Hand-over note: visit to a builder of die casting cells

They sell their cells through regional dealers and want one floor-standing six-axis jointed robot for all of them. It lifts castings out of the die, swings them to a quench tank and a conveyor, and cleans the die with an air nozzle that we supply with it. Expect 1,500 a year.

What they need:
- 60 kg on the flange, gripper included, at 2,033 mm from the turning axis to the wrist centre. The load's centre may lie 150 mm ahead of the flange and 100 mm off its axis.
- Stations anywhere round the robot, with no blind sector.
- A wrist that enters a 300 mm gap between the die halves, hoses included.
- Fixing to the cell's four M20 anchors on a 750 mm circle, with the robot's mounting face 200 mm above the floor. The guards leave the base 500 mm either side of the turning axis; the rear is free for plugs.
- A tool flange to ISO 9409-1-100-6-M8.
- At most 1,000 kg with stand and nozzle, for the cell's crane.
- 400 V three-phase, with the controls in a separate cabinet, and 6 bar air on two switched lines to the tool.
- Protection to IP54 against release-agent mist and metal dust.
- Hard stops on the three main axes that catch the arm at full speed with full load. They cite ISO 10218-1.
- A wrist that a dealer's fitter can exchange in half a shift with hand tools.

They compare us with robots that leave us a works cost of about €22,000 without the cabinet. We are general machine builders, and our boring heads stop at 100 mm diameter.

## Design

**Holding 60 kg at full stretch**

I divide the reach into a 350 mm shoulder offset, an 850 mm link arm and an arm whose wrist centre lies 820 mm ahead of the elbow and 145 mm above it: 350 + 850 + 833 = 2,033 mm. The load's centre sits another 320 mm out.

The shoulder, A2, is the worst case. I estimate 43 kg for the wrist, 95 for the arm and 105 for the link arm. With 60 kg at 2.0 m and those at 1.7, 0.85 and 0.4 m, it must hold about 3,100 N m. A spring counterbalance would ease that, but it adds pivots in the dirt and cost. A 24 N m motor through a 175:1 cycloidal reducer holds 24 × 175 × 0.8 = 3,360 N m, so I leave the counterbalance out.

The elbow, A3, sees about 1,040 N m and gets 11 × 140 × 0.8 = 1,230. The turning axis, A1, lifts nothing. With about 735 kg m² stretched out and 90 in the geared rotor, its 5,380 N m peak reaches 128°/s in 0.34 s. Its reducer's own bearings take 11,000 N m of tilt against about 4,800 static, and 4,800 + 3,620 + 890 = 9,300 with A2's extra peak torque and its thrust at the shoulder offset, so I need no separate slewing ring.

The link arm stands on one side of the column, with the A2 motor opposite. A forked link would need a second bearing line at each end, and the reducers already carry the moment. Twelve M16 on a 200 mm circle, at 50 kN each and 0.12 friction, hold 7.2 kN m against the 6.7 kN m peak, with a dowel besides. I tighten them no harder, because the aluminium under their heads already bears 50,000 / 212 = 236 MPa. That is above the yield of sand-cast A356-T6, about 165 MPa, so the clamping may slacken: the heads need a wider steel ring, not yet in the model.

**A wrist for a 300 mm gap**

A motor on the tilt axis is the simple answer. The 110 mm servomotor is about 200 mm long and its strain wave unit 62, which leaves under 40 mm for both supports. I put all three wrist motors behind the elbow instead. There they also balance the arm a little, and no wire enters the wrist.

A4 drives through a shaft and a 25:35 spur pair. A5 uses a tube on the arm's line, and A6 a shaft inside that tube. Mitre gears turn both drives sideways, and two belts lie side by side in one cheek. With 50:1 strain wave units the totals are 70, 71 and 56 to 1.

The load's worst lever about A4 and A5 is 335 mm, or 197 N m; with the tilting parts, about 215. The motors hold 250, and the reducers are rated at 229 at 2,000 rpm and 345 continuously. A6 sees 59 N m against a limit of 140. At A5's 650 N m peak the small pulley pulls 650 / (71.4 × 0.8) / 0.0223 = 510 N on a belt good for 1,000 N.

Eight M6 hold the wrist to the arm. At 9 kN each on a 90 mm radius they resist 780 N m of twist against A4's 650, with a 6 mm dowel besides.

**Past a full circle**

A fixed stop cannot give a full circle: a 28° dog and an 18° block would lose 46°. So the dog pushes a slider that trails 30° either way before it meets a steel crush tube. That allows ±185° in use, with the stop at ±187°. A2 and A3 have steel cups that fold and are then replaced.

The A1 motor stands on the turning axis, so the cables cannot go through the middle. A hollow reducer with an offset motor would free it, at more cost. I lay the conduit as a rolling U in a drum round the base, at 262 mm radius. It runs up into the hollow link arm and crosses to the arm below the elbow. Six motor cables and six resolver cables share its 44 mm bore; the air hose and valve cable go with them to a valve box on the arm.

**Metal, bores and price**

Base and column are ductile iron, which is cheap and stiff, and the mass limit allows it. Link arm and arm are A356 aluminium. In iron, two castings of some 40 kg would each gain about 65 kg and add 65 × 9.81 × (0.4 + 0.85) = 800 N m at the shoulder, more than A2 can hold.

At 1,500 a year I choose sand casting for these large cored pieces: it makes hollow sections without costly permanent moulds. It asks for 3 mm of machining stock and draft, mostly 1.5°. The forearm is about 176 mm across with 11 mm walls. Even 3,000 N m in bending gives only 3,000,000 / 221,000 = 14 MPa, against about 60 in fatigue.

The reducer seats are 110 to 328 mm across, beyond our boring heads. I have them ground in the iron castings, turned in the small wrist pieces, and milled after a gauged trial cut in the other aluminium castings.

Gears are case-hardened 16MnCr5. The drum, the link arm's covers and the box panel are laser-cut, and the junction boxes are sawn from one extrusion. Reducers, motors, belts, bearings and seals are catalogue items. Three motor sizes serve six axes, and position is read at the motors only; both choices save money.

The pedestal is two 20 mm plates with a 160 mm high wall welded between them. The plate is 800 mm across its main flats and takes the 750 mm anchor circle outside the wall.

**Building it, and taking the wrist off**

The base goes onto the pedestal, then reducer, column, link arm and arm in turn. The wrist is built on a bench. It plugs onto its three drive shafts by splines, so a fitter pulls off the two air hoses, undoes eight screws beside the neck and draws it off; the rear belts stay tensioned. Those belts are reached through two capped windows. The wrist weighs about 43 kg, too much to hold by hand, so the fitter's instructions have it hung level from the cell's crane in two slings, one round its root and one under the fork ahead of the neck. Each axis has a gauge cartridge and a notch for zeroing. The junction box lids come 150 mm off with their wires on.

**Against the brief**

- Load and reach: reach met, and holding at every axis but A2, where only 8 % to spare rests on estimated masses. It must be summed from the pieces before release, and the motor enlarged if it falls short. At full speed the A2 and A3 motors give only 2,100 and 930 N m continuously, so fast lifts at full stretch must be short. The motors' heating must be worked out for the buyer's duty cycle, then tested.
- No blind sector: met, 370°.
- Wrist gap: to be tested. It is about 271 mm over the hoses with the wrist straight, but their loop can swing wider when the wrist turns. If it passes 300 mm, the hose clips must move inward.
- Anchors and 200 mm height: met.
- Base room: met. The skirt reaches 443 mm from the axis and the air unit about 438.
- Flange: met, with six M8 and an 8 mm pin on 100 mm, and a 63 mm recess.
- Air nozzle: drawn, but its adapter takes all six flange threads and leaves the gripper no place. It needs a shared carrier, or the buyer's word that tools may be swapped.
- Mass: met. My budget is 825 kg, but the pieces add up to about 900, so I have overrun it.
- Supply: met. 400 V motors, and a twin valve feeds two 6 mm hoses.
- IP54: to be tested. Open corners or a bare lid would let mist into the valve box, so its corners are welded tight and the lid lies on 2 mm of sponge rubber, pressed to 1 mm. The sponge pushes back with about 0.2 N/mm. Held at its corners alone, the lid would bow off it along the 372 mm between them, so a post half way along each long side takes another screw. The 3 mm steel frame on the lid then bows most across the 172 mm ends, by 5 × 0.2 × 172⁴ / (384 × 210,000 × 24.8) = 0.4 mm, and the sponge stays squeezed. Sealant fills the grommets round the hoses and valve cable. Shaft seals and gaskets protect the drives and junction boxes.
- Hard stops: missed. The A1 tube absorbs 48 kN × 30 mm = 1,440 J, while the stretched arm brings about 1,830 J. On A2, 1,080 J meets 710 of motion plus 370 of falling weight. A3 has 460 J against 400. The geared motor rotors add about 220 J on A1 and A2 and 90 J on A3, so all three fall short at full speed and full stretch. Before release the A1 tubes, of which only 50 mm stands free, must be made longer and fold over at least (1,830 + 220) / 48 = 43 mm instead of 30, and the A2 and A3 cups need a longer stroke too, still to be worked out because the weight then falls further. The slider's slot, the cups' ribs and the conduit must allow for the longer overrun. The folding loads are calculated and need testing.
- Wrist exchange in half a shift: to be tested.
- Works cost: not costed; quotes must be set against the €22,000 before release. Sand castings, no counterbalance, catalogue drives, three motor sizes and motor-side sensing serve it.

The long A5 and A6 trains add play that the motor resolvers cannot see. Turning A4 also turns both of them, tilting A5 turns A6, and the controller corrects for each.

The longer stops are not in the model yet: it still has the short A1 tubes and A2 and A3 cups, with the slot, ribs and conduit to suit them.

design.py (build123d, millimetres) builds the pieces and their assembly, and ends with product, the parts list, where each made piece names the folder of its shop programs. Part 1 of 5:

FILE: design.py
"""Six-axis industrial robot, 60 kg payload, 2033 mm reach, on its pedestal.

Each link is drawn in its own frame: X ahead, Y to the motor side, Z up.
"""

import math
from bisect import bisect
from collections import namedtuple
from functools import cache
from itertools import accumulate

from build123d import *


# ---------------------------------------------------------------- ways to state a place

WAYS = {"+X": (1, 0, 0), "-X": (-1, 0, 0), "+Y": (0, 1, 0), "-Y": (0, -1, 0), "+Z": (0, 0, 1), "-Z": (0, 0, -1)}

# Like holes. mouths: a plane on each, looking out of the metal. kind: drill, tap, ream,
# sink (flat bottom), bore, seat (bored, with a lead-in) or notch (a 90 degree cone). over: metal that may stand above the mouth.
Holes = namedtuple("Holes", "mouths d depth kind over", defaults=("drill", 0))
# A turned piece along Z: its outer and inner steps, each (diameter, from, to).
Round = namedtuple("Round", "outer inner", defaults=((),))


def facing(way, x=0, y=0, z=0):
    """The plane through a point that looks along an axis."""
    return Plane((x, y, z), WAYS["+Y" if "X" in way else "+X"], WAYS[way])


def spots(plane, *points):
    return [Plane(plane.from_local_coords(p), plane.x_dir, plane.z_dir) for p in points]


def polar(radius, angle):
    return radius * math.cos(math.radians(angle)), radius * math.sin(math.radians(angle))


def ring(plane, circle, count, start=0):
    return spots(plane, *[polar(circle / 2, start + 360 * k / count) for k in range(count)])


def corners(plane, u, v):
    return spots(plane, (u, v), (-u, v), (-u, -v), (u, -v))


def radial(plane, radius, *angles):
    """Planes that look outward from a barrel about the plane's normal."""
    points = [plane.from_local_coords(polar(radius, angle)) for angle in angles]
    return [Plane(p, plane.z_dir, p - plane.origin) for p in points]


def lifted(mouths, height):
    return [mouth.offset(height) for mouth in mouths]


def behind(mouths, thickness=0):
    """The same holes, seen from the other side of a wall."""
    return [Plane(m.origin - m.z_dir * thickness, m.x_dir, -m.z_dir) for m in mouths]


def turned_by(plane, angle):
    return Plane(plane.location * Rot(0, 0, angle))


# ---------------------------------------------------------------- shop sizes

PITCH = {3: 0.5, 4: 0.7, 5: 0.8, 6: 1, 8: 1.25, 10: 1.5, 12: 1.75, 16: 2, 20: 2.5}  # ISO 261
CLEAR = {3: 3.4, 4: 4.5, 5: 5.5, 6: 6.6, 8: 9, 10: 11, 12: 13.5, 16: 17.5, 20: 22}  # ISO 273
SINK = {5: 10, 6: 11, 8: 15, 10: 18, 12: 20, 16: 26}
CAP_HEADS = {3: (5.5, 2.5), 4: (7, 3), 5: (8.5, 4), 6: (10, 5), 8: (13, 6), 10: (16, 8), 12: (18, 10), 16: (24, 14), 20: (30, 17)}  # ISO 4762: head, key
BUTTON_HEADS = {5: 9.5, 6: 10.5, 8: 14}  # ISO 7380
END_WASHER, LOCK_WASHER, BOX_WASHER, SLOT_WASHER = (5.3, 20, 1.5), (8.4, 15, 0.8), (5.3, 10, 0.6), (8.4, 24, 2)
CIRCLIPS = {12: (11.5, 15, 1), 14: (13.4, 17.5, 1), 15: (14.3, 18.5, 1), 25: (23.9, 28.8, 1.2)}  # DIN 471: groove, outside, thickness
RING_LUG_T = 1
RUN_OUT = 3  # pitches drilled below a thread
STOCK, DRAFT = 3, 1.5  # of castings
LEAD_IN, NOTCH_PILOT = 0.5, 1.5
TIGHT, EASY = 0.01, 0.04  # a pressed journal over its size; a pilot under it
PRESS = 0.02  # the bore of a pressed hub under its size
SLIP = 0.02  # a keyed seat under its size, for a hub that is pushed on by hand
KEY_W, KEY_L, KEY_SEAT = 5, 14, 3  # DIN 6885 A
KEY_HUB = {5: 2.3, 6: 2.8, 8: 3.3, 10: 3.3}  # depth in the hub, by width
SHAFT_D, TUBE_D, SLEEVE_D, TILT_END_D = 15, 30, 30, 14
# Involute splines, on which the wrist plugs into its three drive shafts
Splines = namedtuple("Splines", "teeth tip neck bore length")
SPLINE_MODULE, SPLINE_ANGLE, SPLINE_PLAY, HOB_ROOM = 0.8, 25, 0.04, 9  # the hob runs out in the neck
SHAFT_SPLINE, TUBE_SPLINE = Splines(16, 14.4, 10.6, 11.7, 17), Splines(29, 24.8, 21, 22, 20)

# ---------------------------------------------------------------- axes

PEDESTAL_H = 200
SHOULDER_X, SHOULDER_Z = 350, 815
LINK_L = 850
ARM_L, ARM_Z = 820, 145
FLANGE_X = 170
POSE = {"A1": 14.5, "A2": -127, "A3": 153, "A4": 0, "A5": -14, "A6": 0}
# The controller's limits. A1, A2, A3 and A5 have buffered stops beyond them.
LIMITS = {"A1": (-185, 185), "A2": (-135, 35), "A3": (-120, 158), "A4": (-350, 350), "A5": (-119, 119), "A6": (-350, 350)}
ZEROED_AT = {"A1": 0, "A2": -53, "A3": 45, "A4": 0, "A5": 0, "A6": 0}  # where each gauge pin drops into its notch

BASE = Pos(0, 0, PEDESTAL_H) * Rot(0, 0, -90)
COLUMN = BASE * Rot(0, 0, -POSE["A1"])
LINK = COLUMN * Pos(SHOULDER_X, 0, SHOULDER_Z) * Rot(0, POSE["A2"], 0)
ARM = LINK * Pos(LINK_L, 0, 0) * Rot(0, POSE["A3"], 0)
FORK = ARM * Pos(ARM_L, 0, ARM_Z)
TILT = FORK * Rot(0, POSE["A5"], 0)

# ---------------------------------------------------------------- reducers and motors

# The cycloidal units run in oil and the wrist's gears in grease. Ball bearings are sealed; flanges that close a gear room get liquid gasket.
# Z = 0 is the flange's seat. The body lies below it, the output face at "out" above it.
Reducer = namedtuple("Reducer", "flange thick body depth nose out out_d circle count screw out_circle out_count out_screw dowel")
R1 = Reducer(325, 25, 284, 56, 280, 75, 240, 304, 24, 12, 200, 12, 12, 10)
R2 = Reducer(370, 25, 328, 55, 322, 80, 260, 348, 16, 12, 200, 12, 16, 10)
R3 = Reducer(280, 22, 240, 40, 236, 60, 200, 260, 12, 12, 150, 12, 12, 10)
R4 = Reducer(190, 14, 156, 34, 156, 30, 124, 180, 16, 6, 84, 8, 8, 6)
R5 = Reducer(180, 14, 148, 34, 148, 28, 116, 164, 16, 6, 90, 8, 8, 6)
R6 = Reducer(138, 12, 110, 30, 104, 26, 80, 124, 12, 5, 46, 6, 8, 6)
CYCLOIDAL = (R1, R2, R3)
OUTPUT_SEAL_W = 6
OUTPUT_PROUD = 7  # of the case's nose
DOWEL_IN = 10  # depth of a dowel in an output
INPUT_D, INPUT_SEAL = 45, (45, 62, 8)  # DIN 3760
WAVE_HUB, WAVE_L = 40, 22
A4_TAIL_D, A4_TAIL_L, A4_BORE, A4_OUT_BORE = 35, 18, 28, 38
NOTCH_ANGLE = {R4: 270, R5: 180}  # the notch pin also dowels these cases

A1_SEAT = facing("+Z", z=421)  # on the base
A2_SEAT = facing("-Y", SHOULDER_X, -85, SHOULDER_Z)  # in the column
A3_SEAT = facing("-Y", y=-105)  # in the arm
A4_SEAT = facing("+X", 485, 0, ARM_Z)  # on the wrist root
A5_SEAT = facing("+Y", y=72)  # on the tilt housing
A6_SEAT = facing("+X", 122)

# Z = 0 is the flange's face, and the shaft points up.
Motor = namedtuple("Motor", "side length cap_side cap_l flange pilot circle screw shaft shaft_l key")
MAIN_MOTOR = Motor(180, 225, 140, 50, 16, 130, 215, 12, 32, 58, 10)
ELBOW_MOTOR = Motor(140, 185, 132, 48, 14, 110, 165, 10, 24, 50, 8)
WRIST_MOTOR = Motor(110, 150, 96, 40, 12, 95, 130, 8, 19, 55, 6)
PILOT_H, PILOT_DEPTH, DRAW_GRIP, MOTOR_SEAM = 3.5, 4, 22, 0.7
SOCKET_UP, SOCKET_L, SOCKET_IN, SOCKET_APART = 16, 24, 22, 20

A1_MOTOR = facing("+Z", z=530)  # the faces that they stand on
A2_MOTOR = facing("+Y", SHOULDER_X, 50, SHOULDER_Z)
A3_MOTOR = facing("+Y", y=70)


def case_ring(seat, unit):
    return ring(seat, unit.circle, unit.count, 180 / unit.count)


def output_ring(plane, unit):
    return ring(plane, unit.out_circle, unit.out_count)


def output_dowel(plane, unit):
    """plane looks the way the output does."""
    return ring(plane, unit.out_circle, 1, 180 / unit.out_count)


def case_dowel(seat, unit):
    return ring(seat, unit.circle, 1, NOTCH_ANGLE[unit])


def motor_ring(plane, motor):
    return ring(plane, motor.circle, 4, 45)


def draw_thread(motor):
    return Holes([facing("+Z", z=motor.shaft_l)], 8, 22)


def motor_seat(plane, motor, wall):
    """Pilot, seal seat, shaft passage and threads for a main motor."""
    return {
        "motor pilot": Holes([plane], motor.pilot, PILOT_DEPTH, "seat"),
        "input passage": Holes([plane], INPUT_D + 7, wall, "sink"),
        "seal seat": Holes([plane.offset(-PILOT_DEPTH)], INPUT_SEAL[1], INPUT_SEAL[2] + 3, "seat"),
        "motor threads": Holes(motor_ring(plane, motor), motor.screw, motor.screw + 10, "tap"),
    }


# Ball bearings: bore, outside, width (ISO 15).
B6002, B6006, B6201, B6302 = (15, 32, 9), (30, 55, 13), (12, 32, 10), (15, 42, 13)
B6802, B6805, B6806, B6814, B6901 = (15, 24, 5), (25, 37, 7), (30, 42, 7), (70, 90, 10), (12, 24, 6)
NEEDLE, NEEDLE_SEAL, ROOT_SEAL, FLANGE_SEAL = (15, 21, 12), (15, 21, 3), (25, 35, 7), (90, 110, 12)
WRIST_BUFFER = (30, 25, 8, 10)  # diameter, height, stud, its length
# The buffers of A2 and A3 are mild steel cups. They stand the drive's peak; struck at full speed they fold, and are replaced
Cup = namedtuple("Cup", "d bore length floor screw")
SHOULDER_BUFFER = Cup(32, 29, 70, 6, 10)  # 24 kN over 45 mm
STOP_BUFFER = Cup(25, 22, 34, 4, 6)  # 22 kN over 21 mm
LIP_PRESS = 0.8  # of a large seal on its shaft
PLUG_D, PLUG_L, GREASE_PLUG_D, GREASE_PLUG_L = 16, 10, 10, 8
BREATHER = Round([(10, -10, 0), (14, 0, 8), (11, 8, 17), (14, 17, 24)])

# Zeroing cartridge: the gauge screws in for the cap and presses the sprung pin onto the next link, GAUGE_REACH below the mouth
GAUGE_THREAD, GAUGE_IN, GAUGE_H, GAUGE_REACH, GAUGE_GAP, GAUGE_FLATS = 10, 8, 24, 15, 2, (11, 7)
GAUGE = Round([(GAUGE_THREAD, -GAUGE_IN, -2), (7.6, -2, 1), (12, 1, GAUGE_H)])
GAUGE_FLOOR, GAUGE_SPRING = 3, (5, 6, 12)  # inside, outside, fitted length
GAUGE_HOLES = {
    "spring room": Holes([facing("+Z", z=GAUGE_H)], 8 - PITCH[8], GAUGE_H - GAUGE_FLOOR, "sink"),
    "pin guide": Holes([facing("+Z", z=GAUGE_FLOOR)], 4, GAUGE_FLOOR + GAUGE_IN + 1, "ream"),
    "cap thread": Holes([facing("+Z", z=GAUGE_H)], 8, 8, "tap"),
}
GAUGE_COLLAR, GAUGE_CLIP = GAUGE_FLOOR + GAUGE_SPRING[2], (3.2, 7, 0.6)  # DIN 6799
GAUGE_PIN = [(0.4, GAUGE_GAP - GAUGE_REACH), (1.98, GAUGE_GAP - GAUGE_REACH + 2.5), (1.98, GAUGE_COLLAR), (3.2, GAUGE_COLLAR), (3.2, GAUGE_COLLAR + 2)]  # radius, z
NOTCH_D, NOTCH_HEAD, NOTCH_SHANK, NOTCH_SHANK_L = 5, 6, 6, 20
NOTCH_PIN = Round([(NOTCH_SHANK + PRESS, -NOTCH_SHANK_L, 0), (10, 0, NOTCH_HEAD)])
PIN_NOTCH = Holes([facing("+Z", z=NOTCH_HEAD)], NOTCH_D, 3, "notch")

# ---------------------------------------------------------------- lifting points

# Threads for swivel hoist rings, which come out after the lift: spot face and depth
# Base, column, link arm and arm each hang on their own; the whole robot, folded, hangs on the column's three.
HOIST_RINGS = {12: (30, 21), 16: (36, 27)}


def lifting_points(seats, thread, stock):
    face, depth = HOIST_RINGS[thread]
    return {"lifting seats": Holes(lifted(seats, stock), face, stock, "sink", 1), "lifting threads": Holes(seats, thread, depth, "tap")}


# ---------------------------------------------------------------- conduit clamps

CONDUIT_BORE, CLAMP_BORE = 44, 57.5  # the clamps squeeze the conduit by 0.7
CLAMP_W, CLAMP_H, CLAMP_L, CLAMP_SCREWS = 90, 34, 45, 37
CLIP_BORE, HOSE_CLIP_BORE, CLIP_W, CLIP_T, CLIP_REACH = 22, 12, 15, 2, 20


def clamp_feet(*planes):
    """The conduit runs along each plane's x."""
    return [mouth for plane in planes for mouth in spots(plane, (0, CLAMP_SCREWS), (0, -CLAMP_SCREWS))]


CLAMP_HOLES = Holes(clamp_feet(facing("+Z", z=CLAMP_H)), CLEAR[6], CLAMP_H)

# ---------------------------------------------------------------- pedestal and base

PLATE_HALF, PLATE_FLAT, PLATE_T, PLATE_HOLE = 400, 200, 20, 480
WALL_HALF, WALL_FLAT, WALL_T, WALL_BEND, WALL_GAP = 310, 145, 10, 15, 0.5
ANCHOR_CIRCLE = 750
BOLT_FAR, BOLT_NEAR, PIN_CIRCLE, PIN_D = 335, 190, 620, 16
FOOT_R, FOOT_T = 415, 28
FOOT_PAD = [(320, 140), (396, 140), (396, 198, 12), (198, 396, 12), (140, 396), (140, 320)]  # under each pair of bolts
FOOT = facing("+Z", z=FOOT_T)
FOOT_BOLTS = corners(FOOT, BOLT_FAR, BOLT_NEAR) + corners(FOOT, BOLT_NEAR, BOLT_FAR)
FOOT_PINS = ring(FOOT, PIN_CIRCLE, 2, 90)
PEDESTAL_HOLES = {
    "bolt threads": Holes(lifted(FOOT_BOLTS, -FOOT_T), 20, PLATE_T + 5, "tap"),
    "pin holes": Holes(lifted(FOOT_PINS, -FOOT_T), PIN_D, PLATE_T, "ream"),
}

DRUM_R, DRUM_T, DRUM_Z, DRUM_H, DRUM_ARC = 350, 2, 105, 369, 179.8
TRAY_Z, TRAY_T, TRAY_HOLE = 130, 6, 366
TRUNK_TOP = A1_SEAT.origin.Z + STOCK
# Half sections: radius, height, and the corner's radius.
BASE_SECTION = [(0, -STOCK), (FOOT_R, -STOCK), (FOOT_R - 2, FOOT_T + 2, 8), (295, FOOT_T + 2, 10), (275, 15, 20), (178, 15, 35), (168, TRUNK_TOP), (0, TRUNK_TOP)]
BASE_ROOM = [(0, -40), (185, -40), (185, 2, 10), (167, 35, 30), (160, 322, 20), (0, 322)]
SUMP_FLOOR, CORE_HOLE = facing("+Z", z=334), 63
A1_SUMP = [(0, 310), (CORE_HOLE / 2 - STOCK, 310), (CORE_HOLE / 2 - STOCK, SUMP_FLOOR.origin.Z), (139, SUMP_FLOOR.origin.Z, 6), (139, TRUNK_TOP + 40), (0, TRUNK_TOP + 40)]
CROWN_SECTION = [(333, 20), (402, 20), (382, 96, 10), (364, DRUM_Z + 2), (DRUM_R + STOCK + 1, DRUM_Z + 2), (DRUM_R + STOCK, TRAY_Z + 2), (336, TRAY_Z + 2)]
BASE_EARTH = Plane(radial(facing("+Z", z=285), 171.5, 160)[0].location * Rot(0, 1.4, 0))  # square to the drafted trunk
MAINS_EARTH = facing("+Z", -380, 0, FOOT_T + 2)  # for the cabinet's fixed protective conductor
EARTH_BAR, EARTH_BAR_PITCH = (16, 62, 10), 7
EARTH_BAR_WAYS = facing("-X", -EARTH_BAR[0] / 2, 30, EARTH_BAR[2] / 2)
WINDOW_W, BOLT_BAY_W, BOLT_BAY_R = 196, 78, 364
# The zeroing notch of A1 is on a bracket, dowelled to a flat on the trunk
BRACKET_R, BRACKET_Z, BRACKET_W, BRACKET_FOOT, BRACKET_DOWELS = 166, 388, 20, (18, 40), ((0, 13), (0, -13))
A1_NOTCH_R, A1_NOTCH_Z, A1_NOTCH_L = 208, 475, 10
BRACKET_SEAT, BRACKET_STEP = facing("-Y", 0, -BRACKET_R, BRACKET_Z), facing("+Z", 0, -BRACKET_R, BRACKET_Z - BRACKET_FOOT[1] / 2 - 2)
BRACKET_HOLES = {
    "screw hole": Holes(behind([BRACKET_SEAT]), CLEAR[8], BRACKET_FOOT[0]),
    "dowel holes": Holes(behind(spots(BRACKET_SEAT, *BRACKET_DOWELS)), 6, DOWEL_IN + 1, "ream"),
}
BASE_EYES = ring(FOOT, 620, 4, 45)
BASE_HOLES = {
    **lifting_points(BASE_EYES, 16, 2),
    "bracket thread": Holes([BRACKET_SEAT], 8, 15, "tap"),
    "bracket dowel holes": Holes(spots(BRACKET_SEAT, *BRACKET_DOWELS), 6, DOWEL_IN, "ream"),
    "reducer seat": Holes([A1_SEAT], R1.body, R1.depth + 2, "seat"),
    "reducer threads": Holes(case_ring(A1_SEAT, R1), R1.screw, 24, "tap"),
    "core hole": Holes([SUMP_FLOOR], CORE_HOLE, 14, "seat"),
    "bolt seats": Holes(lifted(FOOT_BOLTS, 2), 36, 2, "sink", 1),
    "bolt holes": Holes(behind(FOOT_BOLTS, FOOT_T), CLEAR[20], FOOT_T + 3),
    "pin holes": Holes(behind(FOOT_PINS, FOOT_T), PIN_D, FOOT_T + 3, "ream"),
    "jack threads": Holes(behind(ring(FOOT, 814, 2, 41), FOOT_T), 12, FOOT_T + 7, "tap"),  # to ease the foot off its pins
    "tray threads": Holes(ring(facing("+Z", z=TRAY_Z), 684, 4, 45), 6, 12, "tap"),
    "drum threads": Holes(radial(facing("+Z", z=118), DRUM_R, -65, -25, 25, 65, 115, 155, 205, 245), 6, 18, "tap"),
    "oil drain": Holes(radial(facing("+Z", z=345), 170, 270), PLUG_D, 37, "tap", 1),
    "earth threads": Holes([BASE_EARTH, MAINS_EARTH], 8, 16, "tap"),
}

# The trailing stop of A1: a dog under the column pushes a slider along a slot until this meets a crush tube
# A tube stands the drive's peak (29 kN); struck at full speed it folds at about 48 kN over 30 mm, and is replaced.
STOP_RING_T, STOP_RING_R, STOP_RING_SECTOR = 19, 166, (150, 212, 74)  # ground on both faces; sectors: radii and half angle
STOP_RING_TOP = A1_SEAT.offset(R1.thick + STOP_RING_T)
STOP_RING_HOLES = Holes(case_ring(STOP_RING_TOP, R1), CLEAR[R1.screw], STOP_RING_T)
SLIDER_TONGUE, SLIDER_HEAD, SLIDER_HEAD_T, SLIDER_PLAY, KEEPER_T = (170, 196, 9), (165, 202, 9), 13, 0.3, 10
DOG, DOG_T, DOG_PIN, DOG_PIN_IN, A1_OVERRUN = (166, 200, 14), 20, (16, 28), 12, 2
SLIDER_R, SLIDER_TRAVEL = sum(SLIDER_TONGUE[:2]) / 2, LIMITS["A1"][1] + A1_OVERRUN - 180 + DOG[2] + SLIDER_HEAD[2]
CRUSH_TUBE, TUBE_SOCKET, CRUSH_STROKE, FOLD_ROOM = (16, 22, 70), 20, 30, 34  # the tube: bore, outside, length
TUBE_MET, CRUSH_ANGLE = SLIDER_TRAVEL + SLIDER_TONGUE[2], math.degrees(CRUSH_STROKE / SLIDER_R)
STOP_SLOT = (SLIDER_TONGUE[0] - SLIDER_PLAY, SLIDER_TONGUE[1] + SLIDER_PLAY, TUBE_MET + CRUSH_ANGLE)
SLIDER_SOLE = behind([STOP_RING_TOP], STOP_RING_T + SLIDER_PLAY)[0]
KEEPER_THREADS = Holes(spots(SLIDER_SOLE, (SLIDER_R, 13), (SLIDER_R, -13)), 10, 19, "tap")
# Each tube points along the chord of the stroke, so that the slider lies square on it half way.
TUBE_AIM, TUBE_SETBACK = TUBE_MET + CRUSH_ANGLE / 2, CRUSH_TUBE[1] / 2 * math.tan(math.radians(CRUSH_ANGLE / 2))
TUBE_TIPS = [
    Plane(STOP_RING_TOP.offset(-STOP_RING_T / 2).from_local_coords(polar(SLIDER_R, side * TUBE_MET)), (*polar(1, side * TUBE_AIM), 0), (*polar(1, side * (TUBE_AIM + 90)), 0)).offset(TUBE_SETBACK)
    for side in (1, -1)]
TUBE_SCREW_L = 12
TUBE_THREADS = Holes([Plane(tip.location * facing("+X", CRUSH_TUBE[1] / 2 + TUBE_SCREW_L, 0, CRUSH_TUBE[2] - TUBE_SOCKET / 2).location) for tip in TUBE_TIPS], 8, TUBE_SCREW_L + 2, "tap", 4)

LOOP_R, LOOP_AT = 262, 105  # the clamps of the rolling loop
TRAY_CLAMP = turned_by(facing("+Z", *polar(LOOP_R, LOOP_AT), TRAY_Z + TRAY_T), LOOP_AT - 90)
TRAY_PORT, TRAY_GROMMET = polar(224, 166), (40, 50, 56, TRAY_T)  # bore, groove, outside, sheet
ROLLING_LOOP = [(75, 165), (40, 165), (0, 167), (-26, 210), (-35, 306), (-26, 405), (0, 446), (35, 446), (65, 446)]  # azimuth, height

BOX_SIDE, BOX_WALL, BOX_L, BOX_SCREWS, BOX_Y, BOX_Z = 150, 4, 220, 66, 80, 230
PANEL_X, PANEL_W, PANEL_H, PANEL_FOOT, PANEL_T, PANEL_BEND, PANEL_WINDOW = -308, 320, 177, 50, 6, 6, 116
LID_T, GASKET_T = 5, 1
BOXES = [facing("-X", PANEL_X, y, BOX_Z) for y in (BOX_Y, -BOX_Y)]  # motor socket, resolver board
BOX_STACK = BOX_L + 2 * GASKET_T + LID_T
LIDS = lifted(BOXES, BOX_STACK)
# Split cable entry plates shut the boxes' backs
ENTRIES, ENTRY_SIDE, ENTRY_T, ENTRY_SCREWS, ENTRY_BORES = behind(BOXES, PANEL_T), 140, 10, (36, 64), (32, 16)
ENTRY_THREADS = Holes([m for entry in ENTRIES for m in corners(entry, *ENTRY_SCREWS)], 5, PANEL_T + 2, "tap")
PANEL_FEET = spots(facing("+Z", PANEL_X + 38, 0, TRAY_Z + TRAY_T + PANEL_T), (0, -140), (0, 0), (0, 140))
# Each box is screwed to the panel from behind, so that its lid comes off alone
PANEL_SCREWS = behind([m for box in BOXES for m in corners(box, BOX_SCREWS, BOX_SCREWS)], PANEL_T)
BOX_THREADS = Holes([m for face in (facing("-Z"), facing("+Z", z=BOX_L)) for m in corners(face, BOX_SCREWS, BOX_SCREWS)], 6, 16, "tap")
BOX_EARTH = Holes([facing("-Y", 0, -BOX_SIDE / 2, 13)], 5, BOX_WALL + 2, "tap")  # on top, inside the drum
TRAY_THREADS = Holes(lifted(PANEL_FEET, -PANEL_T) + clamp_feet(TRAY_CLAMP), 6, TRAY_T + 2, "tap")
MOTOR_SOCKET, MOTOR_SOCKET_SCREWS, MOTOR_SOCKET_CUT = (93, 43, 29), (51.5, 16), (82, 35)  # size 16B bulkhead housing
DATA_SOCKET_D, DATA_SOCKET_SCREWS = 20, 9.9  # M23 flange socket
BOARD_SIDE, BOARD_T, BOARD_SCREWS, BOARD_HOLE, STANDOFF_H = 112, 1.6, 50, 3.2, 40
SOCKET_BACK = 14
BOX_WINDOW_ARC, BOX_WINDOW_H = 53.4, 154
MOTOR_SOCKET_THREADS = Holes(corners(Plane.XY, *MOTOR_SOCKET_SCREWS), 4, LID_T + 2, "tap")
DATA_SOCKET_THREADS = Holes(corners(Plane.XY, DATA_SOCKET_SCREWS, DATA_SOCKET_SCREWS), 3, LID_T + 1, "tap")
STANDOFF_THREADS = Holes(corners(Plane.XY, BOARD_SCREWS, BOARD_SCREWS), 3, LID_T + 1, "tap")
STANDOFF_TOP = Holes([facing("+Z", z=STANDOFF_H)], 3, 8)
BOARD = behind(LIDS[1:], LID_T + STANDOFF_H)[0]
SERVICE_UNIT = (130, 90, 84)
SERVICE_AT, SERVICE_Z, SERVICE_SCREWS = 80, 385, 45
SERVICE = radial(facing("+Z", z=SERVICE_Z), DRUM_R + DRUM_T, SERVICE_AT)[0]
SERVICE_MOUTHS = spots(SERVICE, (SERVICE_SCREWS, 0), (-SERVICE_SCREWS, 0))
SERVICE_THREADS = Holes(spots(facing("-Z"), (SERVICE_SCREWS, 0), (-SERVICE_SCREWS, 0)), 6, 14)
SERVICE_STUB = 22
SERVICE_OUTLETS = [facing("-X", -SERVICE_UNIT[0] / 2 - SERVICE_STUB, -20, z) for z in (22, 58)]  # valve cable, air
SERVICE_INLETS = [facing("-Y", -30, -SERVICE_UNIT[1] / 2 - SERVICE_STUB + 2, z) for z in (22, 58)]  # from the cabinet and the works' air

# ---------------------------------------------------------------- column

SKIRT_R, SKIRT_T, SKIRT_HOLE, SKIRT_EDGE = 443, 10, 300, 5
COLUMN_Z, COLUMN_WALL, COLUMN_FLOOR = 490, 10, 16
BARREL_R, COLUMN_Y, COLUMN_PARTING, COLUMN_DRAFT = 268, -155, -149, 1.1
TOE_X, HEEL_X, HEEL_Z = 320, -225, 590
FLANK_LEAN = 41  # the motor side swells toward the heel, along this slope
FLANK = [(-400, 110), (-170, 110, 600), (265, 197, 300), (700, 140)]  # distance from axis 2 along the slope, y
WELL_X, WELL_L, WELL_W = 130, 265, 256  # for the A1 motor
TOE_POCKET = [(142, COLUMN_Z + COLUMN_FLOOR, 8), (320, COLUMN_Z + COLUMN_FLOOR, 20), (400, 552, 5), (335, 548, 60), (235, 574, 120), (142, 642, 8)]
FEED_PAD, FEED_BOSS = (100, 46), facing("+Y", SHOULDER_X + 171, 53, SHOULDER_Z)  # they feed the A1 boss and the A2 bolt ring in the mould
CUP_R, CUP_Y = 202, -50
CUP_SECTION = [(0, CUP_Y - 5), (175, CUP_Y - 5), (174, -18, 15), (130, 53), (0, 53)]
SHOULDER_ROOM = [(0, -200), (193, -200), (191, -88), (161, -88), (161, -26, 8), (112, 34, 10), (22, 34), (22, 90), (0, 90)]
LUG_ANGLES, LUG_T = (-ZEROED_AT["A2"], -32), 34
LUG = [(-122, -8), (-122, 16), (-96, 16), (-96, 36, 4), (15, 36, 30), (58, -8)]  # y, height over the barrel
A2_NOTCH_R, A2_GAUGE_Y = BARREL_R - 3 + LUG[1][1], -108  # on the upper lug's step
# The A2 stop: a horn on the link arm carries two buffers, which meet two ribs on the barrel
A2_BUFFER_R, A2_BUFFER_Y, A2_OVERRUN, HORN_T = 312, -136, 1.5, 50
A2_RIB, A2_RIB_T = [(236, 0), (335, 0, 4), (335, 22, 10), (185, 85)], 33  # along the link, and beyond the buffer's face
A2_RIBS = [Plane(Pos(SHOULDER_X, COLUMN_PARTING, SHOULDER_Z) * Rot(0, limit + side * A2_OVERRUN, 0) * facing("+Y", z=-side * (HORN_T / 2 + SHOULDER_BUFFER.length)).location) for limit, side in zip(LIMITS["A2"], (-1, 1))]
COLUMN_SOLE = facing("-Z", z=COLUMN_Z)
A1_OUT = A1_SEAT.offset(R1.out)
SKIRT_SCREWS = spots(COLUMN_SOLE, (-200, -110), (-200, 110), (230, -110), (230, 0), (230, 110))
DOG_SEAT, DOG_R = turned_by(COLUMN_SOLE, 180), sum(DOG[:2]) / 2
DOG_SCREWS, DOG_DOWEL = spots(DOG_SEAT, polar(DOG_R, 9), polar(DOG_R, -9)), spots(DOG_SEAT, (DOG_R, 0))
DOG_HOLES = {
    "screw holes": Holes(lifted(DOG_SCREWS, DOG_T), CLEAR[12], DOG_T),
    "screw seats": Holes(lifted(DOG_SCREWS, DOG_T), SINK[12], 12, "sink"),
    "dowel hole": Holes(behind(DOG_DOWEL), DOG_PIN[0], DOG_PIN[1] - DOG_PIN_IN, "ream"),
}
A1_FILLER = Plane(Pos(-33, 167, 506) * Rot(0, 0, 6) * facing("+Y").location)  # its gallery runs between two output screws to the gear room, above the upper bearing
A1_VENT = spots(A1_MOTOR, tuple(A1_FILLER.offset(-57).origin)[:2])  # a breather on the gallery, beside the motor
SKIRT_DOWELS = spots(COLUMN_SOLE, (-125, 120), (180, 120))
# Two lifting points on the barrel and one on the back, each over a boss inside the wall
EYE_BOSS, BACK_EYE_DOWN = (40, 40), 490
BACK_SLOPE = math.degrees(math.atan2(SHOULDER_Z - HEEL_Z, SHOULDER_X - HEEL_X) + math.asin(BARREL_R / math.hypot(SHOULDER_Z - HEEL_Z, SHOULDER_X - HEEL_X)))
BARREL_EYES = [facing("+Z", SHOULDER_X, y, SHOULDER_Z + r) for y, r in ((-110, 265.5), (70, 262))]
BACK_EYE = spots(radial(facing("-Y", SHOULDER_X, 0, SHOULDER_Z), BARREL_R + COLUMN_PARTING * math.tan(math.radians(COLUMN_DRAFT)), 90 + BACK_SLOPE)[0], (0, -BACK_EYE_DOWN))
COLUMN_EARTH = Plane(Pos(HEEL_X, COLUMN_PARTING, 525) * Rot(0, 0, -COLUMN_DRAFT) * facing("-X", y=190).location)
COLUMN_HOLES = {
    **lifting_points(BARREL_EYES, 16, 2),
    "rear lifting thread": Holes(BACK_EYE, 16, HOIST_RINGS[16][1], "tap", 1),
    "earth thread": Holes([COLUMN_EARTH], 8, 14, "tap"),
    "A1 pilot": Holes([COLUMN_SOLE], R1.out_d, A1_OUT.origin.Z - COLUMN_Z, "seat"),
    "A1 screw holes": Holes(behind(output_ring(A1_OUT, R1)), CLEAR[12], 38),
    "A1 dowel hole": Holes(behind(output_dowel(A1_OUT, R1)), R1.dowel, 14, "ream"),
    "A1 screw seats": Holes(output_ring(A1_MOTOR, R1), SINK[12], 13, "sink"),
    "skirt threads": Holes(SKIRT_SCREWS, 8, COLUMN_FLOOR + 4, "tap"),
    "skirt dowel holes": Holes(SKIRT_DOWELS, 8, DOWEL_IN, "ream"),
    **{"A1 " + name: holes for name, holes in motor_seat(A1_MOTOR, MAIN_MOTOR, 35).items()},
    "reducer seat": Holes([A2_SEAT], R2.body, R2.depth + 2, "seat"),
    "reducer threads": Holes(case_ring(A2_SEAT, R2), R2.screw, 23, "tap"),
    **{"A2 " + name: holes for name, holes in motor_seat(A2_MOTOR, MAIN_MOTOR, 22).items()},
    "oil ports": Holes(ring(A2_MOTOR, 210, 2, 90), PLUG_D, 24, "tap"),
    "oil gallery": Holes([A1_FILLER], PLUG_D - PITCH[PLUG_D], A1_FILLER.origin.Y - 5),
    "breather thread": Holes(A1_VENT, 10, 16, "tap"),
    "oil filler": Holes([A1_FILLER], PLUG_D, 16, "tap", 3),
    "dog threads": Holes(DOG_SCREWS, 12, COLUMN_FLOOR + 4, "tap"),
    "dog dowel hole": Holes(DOG_DOWEL, DOG_PIN[0], DOG_PIN_IN, "ream"),
    "notch pin hole": Holes(radial(facing("-Y", SHOULDER_X, A2_GAUGE_Y, SHOULDER_Z), A2_NOTCH_R, LUG_ANGLES[0]), NOTCH_SHANK, NOTCH_SHANK_L + 1, "ream"),
}
SKIRT_CLAMPS = [
    turned_by(facing("-Z", *polar(LOOP_R, LOOP_AT), COLUMN_Z - SKIRT_T), 90 - LOOP_AT),
    turned_by(facing("+Z", -185, -310, COLUMN_Z), -15),
]
TOE_PORT, TOE_GROMMET = facing("+X", TOE_POCKET[0][0], 112, 552), (19.5, 36, 42, TOE_POCKET[0][0] - WELL_X)  # the A2 plugs pass it
SKIRT_NOTCH_AT, SKIRT_NOTCH = -65, (40, 80)  # depth, width
SKIRT_SLOT_X, SKIRT_SLOT = -292, (258, 92)
SKIRT_HOLES = {
    "screw holes": Holes(behind(SKIRT_SCREWS), CLEAR[8], SKIRT_T),
    "clamp threads": Holes(clamp_feet(*SKIRT_CLAMPS), 6, SKIRT_T + 2, "tap"),
    "dowel holes": Holes(behind(SKIRT_DOWELS), 8, SKIRT_T, "ream"),
    "gauge thread": Holes([facing("+Z", 0, -A1_NOTCH_R, A1_NOTCH_Z + GAUGE_REACH)], GAUGE_THREAD, SKIRT_T + 3, "tap"),
}

# ---------------------------------------------------------------- link arm

LINK_Y, LINK_FACE, LINK_WALL, LINK_FLOOR = -170, -160, 16, -195
# x, half height, y where the facet starts, y of the back, half height of the back
LINK_ROWS = [(-90, 98, -300, -400, 50), (-10, 152, -319, -408, 72), (130, 166, -320, -408, 80), (400, 150, -320, -408, 78), (630, 128, -318, -408, 74), (770, 122, -268, -318, 66), (850, 118, -250, -296, 60)]
LINK_HUB = [(0, LINK_FACE + STOCK), (148, LINK_FACE + STOCK), (136, -278, 6), (0, -278)]
LINK_HEAD = [(0, LINK_FACE + STOCK), (160, LINK_FACE + STOCK), (160, -232), (165, -238), (165, -268, 30), (126, -323, 12), (0, -323)]
HUB_ROOM = [(0, -179), (68, -179, 6), (80, LINK_FLOOR - STOCK), (119, LINK_FLOOR - STOCK), (119, -450), (0, -450)]
HEAD_ROOM = [(0, -179), (46, -179, 6), (58, LINK_FLOOR - STOCK), (92, LINK_FLOOR - STOCK), (105, -184), (146, -184, 12), (148, -263, 20), (119, -303, 8), (90, -303), (90, -360), (0, -360)]
LINK_MOUTH = [(-200, -274), (-35, -274, 90), (115, -440), (-200, -440)]  # x, y: where the conduit enters
LINK_EXIT, LINK_EXIT_SIZE = facing("+X", 600, -372), (96, 120)
LINK_COVER, LINK_COVER_SIZE, LINK_WINDOW, LINK_COVER_T = facing("-Y", 380, -409), (470, 136), (430, 100), 8
ELBOW_COVER, ELBOW_COVER_D, ELBOW_COVER_T = facing("-Y", LINK_L, -320), 224, 5
LINK_CLAMP_X, LINK_CLAMP_Y, LINK_BAR = (240, 480), -329, (24, 18)  # the clamps stand on two cast bars, under the window
LINK_CLAMPS = [facing("-Y", x, LINK_CLAMP_Y) for x in LINK_CLAMP_X]
A2_OUT = facing("-Y", y=A2_SEAT.origin.Y - R2.out)
A3_OUT = facing("-Y", LINK_L, A3_SEAT.origin.Y - R3.out)
A2_GAUGE_R = A2_NOTCH_R + NOTCH_HEAD + GAUGE_REACH
HORN = [(A2_GAUGE_R - 10, -175), (A2_GAUGE_R - 10, -99), (A2_GAUGE_R, -99), (A2_GAUGE_R, -117), (345, -117), (400, -175)]  # x, y; its lip holds the A2 cartridge
LINK_EARTH = facing("-Y", 350, LINK_Y - LINK_WALL + 1)
# The A3 stop is built like that of A2: a horn with two buffers and the cartridge, and two bosses on the arm's hub
A3_BUFFER_R, A3_BUFFER_Y, A3_OVERRUN, ELBOW_HORN_T, A3_NOTCH_R, A3_GAUGE_Y = 181, -138, 1.5, 26, 165, -112
A3_GAUGE_R = A3_NOTCH_R + NOTCH_HEAD + GAUGE_REACH
ELBOW_HORN = [(165, -175), (165, -123), (A3_GAUGE_R - 10, -123), (A3_GAUGE_R - 10, -103), (A3_GAUGE_R, -103), (A3_GAUGE_R, -123), (205, -123), (250, -175)]  # radius, y
HUB_FACE_D = 326
LINK_EYES, LINK_EYE_BOSS = [facing("+Z", 280, -242, 157), facing("+Z", 590, -242, 129)], (32, 32)


def cup_threads(cup, x, y, horn):
    return Holes([facing("+Z", x, y, horn / 2), facing("-Z", x, y, -horn / 2)], cup.screw, horn / 2 - 1, "tap")


LINK_HOLES = {
    "A2 pilot": Holes([facing("+Y", 0, LINK_FACE)], R2.out_d, 5, "seat"),
    "A3 pilot": Holes([facing("+Y", LINK_L, LINK_FACE)], R3.out_d, 5, "seat"),
    "A2 screw holes": Holes(behind(output_ring(A2_OUT, R2)), CLEAR[16], 34),
    "A3 screw holes": Holes(behind(output_ring(A3_OUT, R3)), CLEAR[12], 34),
    "A2 screw seats": Holes(output_ring(facing("-Y", 0, LINK_FLOOR - STOCK), R2), SINK[16], STOCK, "sink"),
    "A3 screw seats": Holes(output_ring(facing("-Y", LINK_L, LINK_FLOOR - STOCK), R3), SINK[12], STOCK, "sink"),
    "dowel holes": Holes(behind(output_dowel(A2_OUT, R2) + output_dowel(A3_OUT, R3)), R2.dowel, 14, "ream"),
    "A2 buffer threads": cup_threads(SHOULDER_BUFFER, A2_BUFFER_R, A2_BUFFER_Y, HORN_T),
    "A3 buffer threads": cup_threads(STOP_BUFFER, LINK_L - A3_BUFFER_R, A3_BUFFER_Y, ELBOW_HORN_T),
    "gauge thread": Holes([facing("+X", A2_GAUGE_R, A2_GAUGE_Y), facing("-X", LINK_L - A3_GAUGE_R, A3_GAUGE_Y)], GAUGE_THREAD, 13, "tap"),
    "clamp threads": Holes(clamp_feet(*LINK_CLAMPS), 6, LINK_BAR[1] + 2, "tap"),
    **lifting_points(LINK_EYES, 12, 5),
    "earth seat": Holes([LINK_EARTH.offset(2)], 24, 2, "sink"),
    "earth thread": Holes([LINK_EARTH], 8, 14, "tap"),
    "cover threads": Holes(corners(LINK_COVER, 190, 59) + corners(LINK_COVER, 65, 59), 6, 13, "tap"),
    "elbow cover threads": Holes(ring(ELBOW_COVER, 204, 6, 30), 6, 13, "tap"),
}

# ---------------------------------------------------------------- arm

ARM_FRONT, ARM_REAR, ARM_WALL = 420, -260, 11
# x, half width, bottom, top, fullness
ARM_ROWS = [(-165, 62, 50, 240, 3.4), (-60, 82, 35, 242, 3), (80, 89, 35, 240, 2.6), (245, 90, 54, 236, 2.1), (400, 88, 57, 233, 2)]
ARM_COLLAR = [(0, 372), (84, 372), (98, 392, 8), (98, ARM_FRONT + STOCK), (0, ARM_FRONT + STOCK)]
ELBOW_R = 160
ELBOW_HUB = [(0, -156), (ELBOW_R - 4, -156, 4), (ELBOW_R, 0), (ELBOW_R - 1, 25, 30), (104, 73), (0, 73)]
ELBOW_CHAMBER = [(0, -200), (146, -200), (144, -108), (117, -108), (117, -60, 6), (40, -35, 10), (40, 48, 6), (22, 48), (22, 110), (0, 110)]
ELBOW_CHAMBER_WALL = [(0, -170), (150, -170), (150, -62), (124, -50, 6), (52, -26, 12), (52, 40, 8), (100, 40, 6), (100, 49), (114, 60), (114, 100), (0, 100)]
ELBOW_ROOM = [(45, -51), (147, -51), (148, 18, 20), (115, 46), (45, 46)]
CASE_FRONT, CASE_HALF, CASE_WALL, CASE_CORNER = -155, 68, 14, 24  # the belt case behind the elbow
CASE_TOP, CASE_BOTTOM, CASE_SIDE = 258, -42, 236
BULKHEAD = facing("-X", -172, 0, ARM_Z)
MOTOR_PLATE_T = 16
SPUR_MODULE, SPUR_TEETH, SPUR_W, SPUR_BACKLASH = 1.5, (25, 35), 15, 0.1
SPUR_CENTRES = SPUR_MODULE * sum(SPUR_TEETH) / 2
BELT_PITCH, BELT_W, BELT_LAND, BELT_BACK = 5, 15, 0.57, 1.2  # HTD 5M
PULLEY_L, PULLEY_BOSS, PULLEY_RIM = 22, 2, 1.5
SMALL_PULLEY, REAR_PULLEY, MIDDLE_PULLEY, LARGE_PULLEY = 28, 30, 36, 40
A5_CENTRES, A6_CENTRES = 162.5, 112.5
MOTOR_PLATE = facing("-X", ARM_REAR - MOTOR_PLATE_T, 0, ARM_Z)
WRIST_MOTORS = spots(MOTOR_PLATE, (0, -SPUR_CENTRES), (A5_CENTRES, 0), (0, A6_CENTRES))
# The A5 and A6 motors slide in slots, along each plane's x: inward to take their belts, outward to tension them
MOTOR_SLIDES, SLACKEN, TAKE_UP = [WRIST_MOTORS[1], turned_by(WRIST_MOTORS[2], 90)], 6, 3
MOTOR_CORNER, LOCK_SCREW_X = polar(WRIST_MOTOR.circle / 2, 45)[0], -74
NUT_BAR_W, NUT_BAR_T, NUT_BAR_PLAY = 14, 10, 0.25
NUT_BAR_L, NUT_BAR_MIDDLE, SLOT_WEB = MOTOR_CORNER - LOCK_SCREW_X + NUT_BAR_W, (MOTOR_CORNER + LOCK_SCREW_X) / 2, MOTOR_PLATE_T - NUT_BAR_T - NUT_BAR_PLAY
NUT_BARS = [bar for slide in MOTOR_SLIDES for bar in spots(slide.offset(-SLOT_WEB), (0, MOTOR_CORNER), (0, -MOTOR_CORNER))]
NUT_BAR_SCREWS = (LOCK_SCREW_X, 0), (-MOTOR_CORNER, 0), (MOTOR_CORNER, 0)
NUT_BAR_THREADS = Holes(spots(Plane.XY, *NUT_BAR_SCREWS), 8, NUT_BAR_T + 3, "tap")
LOCK_SCREWS = [spots(bar.offset(SLOT_WEB), NUT_BAR_SCREWS[0])[0] for bar in NUT_BARS]  # they keep the bars in place while a motor is off
# Floors, length without the travel, width, depth.
MOTOR_SLOTS = {
    "pilot slot": (lifted(MOTOR_SLIDES, -PILOT_DEPTH), WRIST_MOTOR.pilot + 0.4, WRIST_MOTOR.pilot + 0.4, PILOT_DEPTH),
    "screw slot": ([floor for bar in NUT_BARS for floor in spots(bar.offset(-0.5), *NUT_BAR_SCREWS)], CLEAR[8], CLEAR[8], SLOT_WEB + 0.5),
    "nut bar pocket": (behind([spots(bar, (NUT_BAR_MIDDLE, 0))[0] for bar in NUT_BARS]), NUT_BAR_L + 2 * NUT_BAR_PLAY, NUT_BAR_W + 2 * NUT_BAR_PLAY, MOTOR_PLATE_T - SLOT_WEB),
}
BELT_WINDOW_D, BELT_WINDOWS = 52, [facing("+Z", -213, 118, ARM_Z + CASE_HALF - 4), facing("-Y", -213, -CASE_HALF, 62)]  # to lay the belts on and gauge their tension
PLATE_SCREWS = spots(MOTOR_PLATE, (0, -106), (-61, -45), (-61, 20), (-61, 120), (0, 180), (61, 120), (76, 59.4), (140, 57.7), (229, 0), (140, -57.7), (76, -59.4))
PULLEY_THREAD = Holes([facing("-X", -23.5, 0, 14)], 5, 15)  # in a tooth gap
A5_PULLEY_X, A6_PULLEY_X = -214, -236  # their boss ends
COUPLING_X, COUPLING_D, COUPLING_L = -215, 34, 48
COUPLING_THREAD = Holes([facing("+Y", 0, COUPLING_D / 2, -COUPLING_L / 4)], 6, 9)
VALVE_BOX, VALVE_BOX_T, VALVE_BOX_BEND = (400, 200, 116), 1.5, 2
VALVE_FLOOR = facing("+Z", 50, 34, 268)
BOX_PADS, BOX_PAD = (-90, 190), (36, 84)
ARM_LUG_X, ARM_LUG_T = 215, 22
ARM_CLAMP = Plane(Pos(ARM_LUG_X, 0, 70) * Rot(0, 0, -DRAFT) * facing("+X", y=-120).location * Rot(0, 0, -6))
ARM_CLIP = Plane(Pos(-205, 0, ARM_Z - CASE_HALF) * Rot(180 + DRAFT, 0, 0) * Pos(0, -125))
A3_BOSS, A3_BOSS_Y = [(135, 0), (198, 0, 3), (198, 15, 8), (125, 32)], -154  # along the link, and beyond the buffer's face
A3_BOSSES = [
    spots(turned_by(facing("-Y", y=A3_BOSS_Y), 180 + limit + side * A3_OVERRUN), (0, side * (ELBOW_HORN_T / 2 + STOP_BUFFER.length)))[0] for limit, side in zip(LIMITS["A3"], (-1, 1))]
A3_NOTCH, A3_NOTCH_RIB = radial(facing("-Y", y=A3_GAUGE_Y), A3_NOTCH_R, 180 + ZEROED_AT["A3"])[0], 16
HOSE_BLOCK, HOSE_BLOCK_SIZE = facing("-Y", 345, -96, 160), (24, 56, 20)
ROOT_SPIGOT, ROOT_SPIGOT_L, ROOT_WEB = 150, 10, 431
# Of the A4 reducer's ring of screws, those at the top and bottom hold the whole wrist to the arm; those at the sides hold the wrist together.
ROOT_SCREWS, A4_CASE_SCREWS = [[m for m in case_ring(Plane.XY, R4) if (abs(m.origin.Y) > abs(m.origin.X)) == upright] for upright in (True, False)]
ARM_FACE, ROOT_DOWEL = facing("+X", ARM_FRONT, 0, ARM_Z), (0, 87)
ARM_EARTH = turned_by(spots(ARM_CLIP, (0, -40))[0], 180)
ARM_FLANK = [radial(facing("+X", x, 0, 157), r, 155)[0] for x, r in ((100, 88.5), (165, 87.1))]  # threads for a hose bracket, shut by screws

ARM_HOLES = {
    "earth thread": Holes([ARM_EARTH], 8, CASE_WALL + 3, "tap"),
    "reducer seat": Holes([A3_SEAT], R3.body, R3.depth + 2, "seat"),
    "reducer threads": Holes(case_ring(A3_SEAT, R3), R3.screw, 26, "tap"),
    **motor_seat(A3_MOTOR, ELBOW_MOTOR, 23),
    "wrist seat": Holes([ARM_FACE], ROOT_SPIGOT, ROOT_SPIGOT_L + 3, "seat"),
    "wrist threads": Holes(spots(ARM_FACE, *[m.origin for m in ROOT_SCREWS]), 6, 14, "tap"),
    "wrist dowel hole": Holes(spots(ARM_FACE, ROOT_DOWEL), 6, DOWEL_IN, "ream"),
    "tube passage": Holes([BULKHEAD], 38, 24, "sink"),
    "tube bearing seat": Holes([BULKHEAD], B6806[1] + EASY, B6806[2], "seat"),
    "A5 belt window": Holes(BELT_WINDOWS[:1], BELT_WINDOW_D, CASE_WALL + 2, "bore", 2),
    "A6 belt window": Holes(BELT_WINDOWS[1:], BELT_WINDOW_D, CASE_WALL + 2, "bore"),
    "plate threads": Holes(lifted(PLATE_SCREWS, -MOTOR_PLATE_T), 6, 16, "tap"),
    "box threads": Holes([facing("+Z", x, y, VALVE_FLOOR.origin.Z) for x in BOX_PADS for y in (-26, 26)], 6, 14, "tap"),
    "hose block threads": Holes(spots(HOSE_BLOCK, (0, -21), (0, 21)), 5, 11.5, "tap"),
    "clamp threads": Holes(clamp_feet(ARM_CLAMP), 6, 20, "tap"),
    "oil ports": Holes(radial(facing("-Y", y=-65), ELBOW_R - 2, 210, 270), PLUG_D, 46, "tap", 2),
    "clip thread": Holes([ARM_CLIP], 6, CASE_WALL + 2, "tap"),
    "coupling port": Holes([facing("+Z", COUPLING_X - COUPLING_L / 4, 0, CASE_TOP - 1)], PLUG_D, 18, "tap", 2),
    "flank threads": Holes(ARM_FLANK, 8, ARM_WALL + 3, "tap"),
    "notch pin hole": Holes([A3_NOTCH], NOTCH_SHANK, NOTCH_SHANK_L + 2, "ream"),
    "lifting threads": Holes([facing("+Z", x, 0, VALVE_FLOOR.origin.Z) for x in BOX_PADS], 12, 18, "tap"),  # under the valve box
}
MOTOR_PLATE_HOLES = {
    "motor pilot": Holes(WRIST_MOTORS[:1], WRIST_MOTOR.pilot, PILOT_DEPTH, "seat"),
    "coupling passage": Holes(WRIST_MOTORS[:1], 40, MOTOR_PLATE_T, "sink"),
    "pulley passages": Holes(WRIST_MOTORS[1:], 64, MOTOR_PLATE_T, "sink"),
    "motor threads": Holes(motor_ring(WRIST_MOTORS[0], WRIST_MOTOR), 8, MOTOR_PLATE_T + 3, "tap"),
    "screw holes": Holes(PLATE_SCREWS, CLEAR[6], MOTOR_PLATE_T),
    "screw seats": Holes(PLATE_SCREWS, SINK[6], 4, "sink"),
    "bearing seat": Holes(behind([MOTOR_PLATE], MOTOR_PLATE_T), B6802[1] + EASY, B6802[2], "seat"),
    "bearing relief": Holes(behind([MOTOR_PLATE], MOTOR_PLATE_T), 21, B6802[2] + 2, "sink"),
}

POST_SIDE, POST_H, VALVE_LID_T, LID_RIM, LID_FRAME_T = 20, VALVE_BOX[2] - VALVE_BOX_T, 4, 11, 3
POSTS = corners(VALVE_FLOOR.offset(VALVE_BOX_T), 186, 86) + spots(VALVE_FLOOR.offset(VALVE_BOX_T), (0, 86), (0, -86))  # the last two hold the lid down half way
POST_THREADS = Holes([facing("-Z"), facing("+Z", z=POST_H)], 6, 14, "tap")
VALVE, VALVE_SIZE, VALVE_SCREWS = spots(VALVE_FLOOR, (-110, 20, VALVE_BOX_T))[0], (50, 120, 62), 52
HOSE_PORTS = [facing("+X", VALVE_FLOOR.origin.X + VALVE_BOX[0] / 2, y, 314) for y in (-12, 23)]
SUPPLY_PORT = facing("-Y", 170, VALVE_FLOOR.origin.Y - VALVE_BOX[1] / 2, 345)
HOSE_GROMMET, SUPPLY_GROMMET = (7, 14, 16, VALVE_BOX_T), (13, 22, 25, VALVE_BOX_T)  # filled with sealant round the hoses and the cable
FITTING_D, FITTING_L = 12, 16
VALVE_THREADS = Holes(spots(facing("-Z"), (0, VALVE_SCREWS), (0, -VALVE_SCREWS)), 5, 10)
VALVE_PORTS = [facing("+X", VALVE_SIZE[0] / 2 - 4 + FITTING_L, y, z) for y, z in ((0, 50), (28, 50), (-28, 22), (-28, 48))]  # A, B, air, coils
VALVE_SCREW_MOUTHS = behind(spots(VALVE, (0, VALVE_SCREWS), (0, -VALVE_SCREWS)), VALVE_BOX_T)
HOSE_BLOCK_PORTS = [facing("-X", -HOSE_BLOCK_SIZE[0] / 2 - 8, y, 11) for y in (-8, 8)]
VALVE_BOX_HOLES = [
    Holes(POSTS + lifted(ARM_HOLES["box threads"].mouths, VALVE_BOX_T), CLEAR[6], VALVE_BOX_T),
    Holes(VALVE_SCREW_MOUTHS, CLEAR[5], VALVE_BOX_T),
    Holes(HOSE_PORTS, HOSE_GROMMET[1], VALVE_BOX_T),
    Holes([SUPPLY_PORT], SUPPLY_GROMMET[1], VALVE_BOX_T),
]

# ---------------------------------------------------------------- wrist

ROOT_L = A4_SEAT.origin.X - ARM_FRONT
ROOT_FLOOR = ROOT_WEB - A4_SEAT.origin.X
ROOT_BACK, ROOT_SEAL_Z = -ROOT_L - ROOT_SPIGOT_L, ROOT_FLOOR - ROOT_SEAL[2]
ROOT_BEARING_X, PINION_BEARING_X = ROOT_WEB - ROOT_SEAL[2] - 2 - B6805[2], ROOT_WEB - 2 * B6002[2]
WRIST_ROOT = Round(
    [(ROOT_SPIGOT - EASY, ROOT_BACK, -ROOT_L), (196, -ROOT_L, -22), (193, -22, 0)],
    [(B6805[1] + EASY, ROOT_BACK, ROOT_SEAL_Z - 2), (32, ROOT_SEAL_Z - 2, ROOT_SEAL_Z), (ROOT_SEAL[1], ROOT_SEAL_Z, ROOT_FLOOR), (R4.body, ROOT_FLOOR, 0)],
)
# A plate behind the A4 pinion shuts its bearings in
RETAINER_SEAT, RETAINER, RETAINER_T, RETAINER_BORE, RETAINER_SCREWS = facing("+Z", 0, SPUR_CENTRES, ROOT_FLOOR), (68, 40), 2, 28, ((27, 0), (-27, 0))
ROOT_HOLES = {
    "shaft passage": Holes([RETAINER_SEAT], 26, ROOT_FLOOR - ROOT_BACK + 0.5, "sink"),
    "bearing seat": Holes([RETAINER_SEAT], B6002[1] + EASY, 2 * B6002[2], "seat"),
    "retainer threads": Holes(spots(RETAINER_SEAT, *RETAINER_SCREWS), 4, 12, "tap"),
    "screw holes": Holes(ROOT_SCREWS, CLEAR[6], ROOT_L),
    "reducer threads": Holes(A4_CASE_SCREWS, R4.screw, 14, "tap"),
    "notch pin hole": Holes(case_dowel(Plane.XY, R4), NOTCH_SHANK, 8, "ream"),
    "dowel hole": Holes([facing("-Z", *ROOT_DOWEL, -ROOT_L)], 6, DOWEL_IN + 2, "ream"),
    "grease ports": Holes(radial(facing("+Z", z=ROOT_FLOOR + 10), 97.5, 0, 180), GREASE_PLUG_D, 23, "tap", 1),
}

SPUR_X = ROOT_WEB + 3
PINION_CLIP_Z = PINION_BEARING_X - SPUR_X - CIRCLIPS[SHAFT_D][2]
PINION_SPLINE_Z = -25 - HOB_ROOM
A4_PINION = Round([
    (SHAFT_SPLINE.tip, PINION_SPLINE_Z - SHAFT_SPLINE.length, PINION_SPLINE_Z), (SHAFT_SPLINE.neck, PINION_SPLINE_Z, PINION_SPLINE_Z + HOB_ROOM),
    (SHAFT_D + TIGHT, PINION_SPLINE_Z + HOB_ROOM, -3), (19, -3, 0), (SPUR_MODULE * (SPUR_TEETH[0] + 2), 0, SPUR_W)])
A4_WHEEL = Round([(SPUR_MODULE * (SPUR_TEETH[1] + 2), 0, SPUR_W)], [(A4_TAIL_D, 0, SPUR_W)])

# Mitre gears with 20 degree stub teeth; the cones' apex is the origin
BEVEL_MODULE, BEVEL_TEETH, BEVEL_BACKLASH = 2.5, 20, 0.15
BEVEL_ADDENDUM, BEVEL_DEDENDUM = 0.8 * BEVEL_MODULE, BEVEL_MODULE
BEVEL_FRONT, BEVEL_BACK, BEVEL_SHOULDER, BEVEL_HUB = 19, 30, 31, 38
BEVEL_PITCH_R, BEVEL_HALF_PITCH = BEVEL_MODULE * BEVEL_TEETH / 2, 180 / BEVEL_TEETH
PRESSURE_ANGLE = 20
A5_APEX, A6_APEX = -249, -179
INNER_BELT, CARTRIDGE_SEAT = 71, 65  # from the A4 line
OUTER_BELT, PINION_END = INNER_BELT + PULLEY_L, INNER_BELT + 2 * PULLEY_L
PINION_KEYS = (INNER_BELT + PULLEY_L / 2, OUTER_BELT + PULLEY_L / 2)
# The bearings are pressed on at the bench; pulley or wave generator slides on in the wrist, and the end screw clamps it.
BEVEL_PINION, A5_PINION = [
    Round([(20, BEVEL_BACK, BEVEL_SHOULDER), (SHAFT_D + TIGHT, BEVEL_SHOULDER, z), (SHAFT_D - SLIP, z, PINION_END - 0.5)]) for z in (INNER_BELT, OUTER_BELT)]
PINION_THREAD = Holes([facing("+Z", z=PINION_END - 0.5)], 5, 12, "tap")
NEEDLE_Z = OUTER_BELT - 2 - NEEDLE_SEAL[2] - NEEDLE[2]
BEVEL_SLEEVE = Round(
    [(33, BEVEL_BACK, BEVEL_SHOULDER), (SLEEVE_D + TIGHT, BEVEL_SHOULDER, INNER_BELT), (SLEEVE_D - SLIP, INNER_BELT, OUTER_BELT - 1)],
    [(17, BEVEL_FRONT, NEEDLE_Z), (NEEDLE[1], NEEDLE_Z, OUTER_BELT - 1)],
)
# The A5 mitre gear is one piece with its hollow shaft, which runs in the fork and in the wrist root.
QUILL_FRONT, QUILL_REAR = ARM_L + A5_APEX - A4_SEAT.origin.X - R4.out, ARM_L + A5_APEX - ROOT_BEARING_X  # the backs of its bearings
QUILL_SPLINE = QUILL_REAR + 4 + HOB_ROOM
QUILL_END = QUILL_SPLINE + TUBE_SPLINE.length
TUBE_BEVEL = Round(
    [(33.5, BEVEL_BACK, QUILL_FRONT - B6806[2]), (B6806[0] + TIGHT, QUILL_FRONT - B6806[2], QUILL_FRONT), (26, QUILL_FRONT, QUILL_REAR - 20),
     (B6805[0] + TIGHT, QUILL_REAR - 20, QUILL_REAR + 4), (TUBE_SPLINE.neck, QUILL_REAR + 4, QUILL_SPLINE), (TUBE_SPLINE.tip, QUILL_SPLINE, QUILL_END)],
    [(B6802[1], BEVEL_FRONT, BEVEL_FRONT + B6802[2]), (21, BEVEL_FRONT + B6802[2], 26), (17, 26, QUILL_END)],
)
SHAFT_BEVEL = Round([(28, BEVEL_BACK, BEVEL_HUB)], [(SHAFT_D - PRESS, BEVEL_FRONT, BEVEL_HUB)])
SPACER = Round([(20, 0, PULLEY_L)], [(15.1, 0, PULLEY_L)])
A5_SPAN = OUTER_BELT - BEVEL_SHOULDER - B6002[2] - B6302[2]
A5_SPACER = Round([(20, 0, A5_SPAN)], [(15.1, 0, A5_SPAN)])
SLEEVE_SPAN = INNER_BELT - BEVEL_SHOULDER - B6806[2] - B6006[2]
SLEEVE_SPACER = Round([(33.5, 0, SLEEVE_SPAN)], [(30.1, 0, SLEEVE_SPAN)])
CARTRIDGE_D, CARTRIDGE_FLANGE, CARTRIDGE_FLATS, CARTRIDGE_SCREWS = 56, 88, 68, (12, 35)
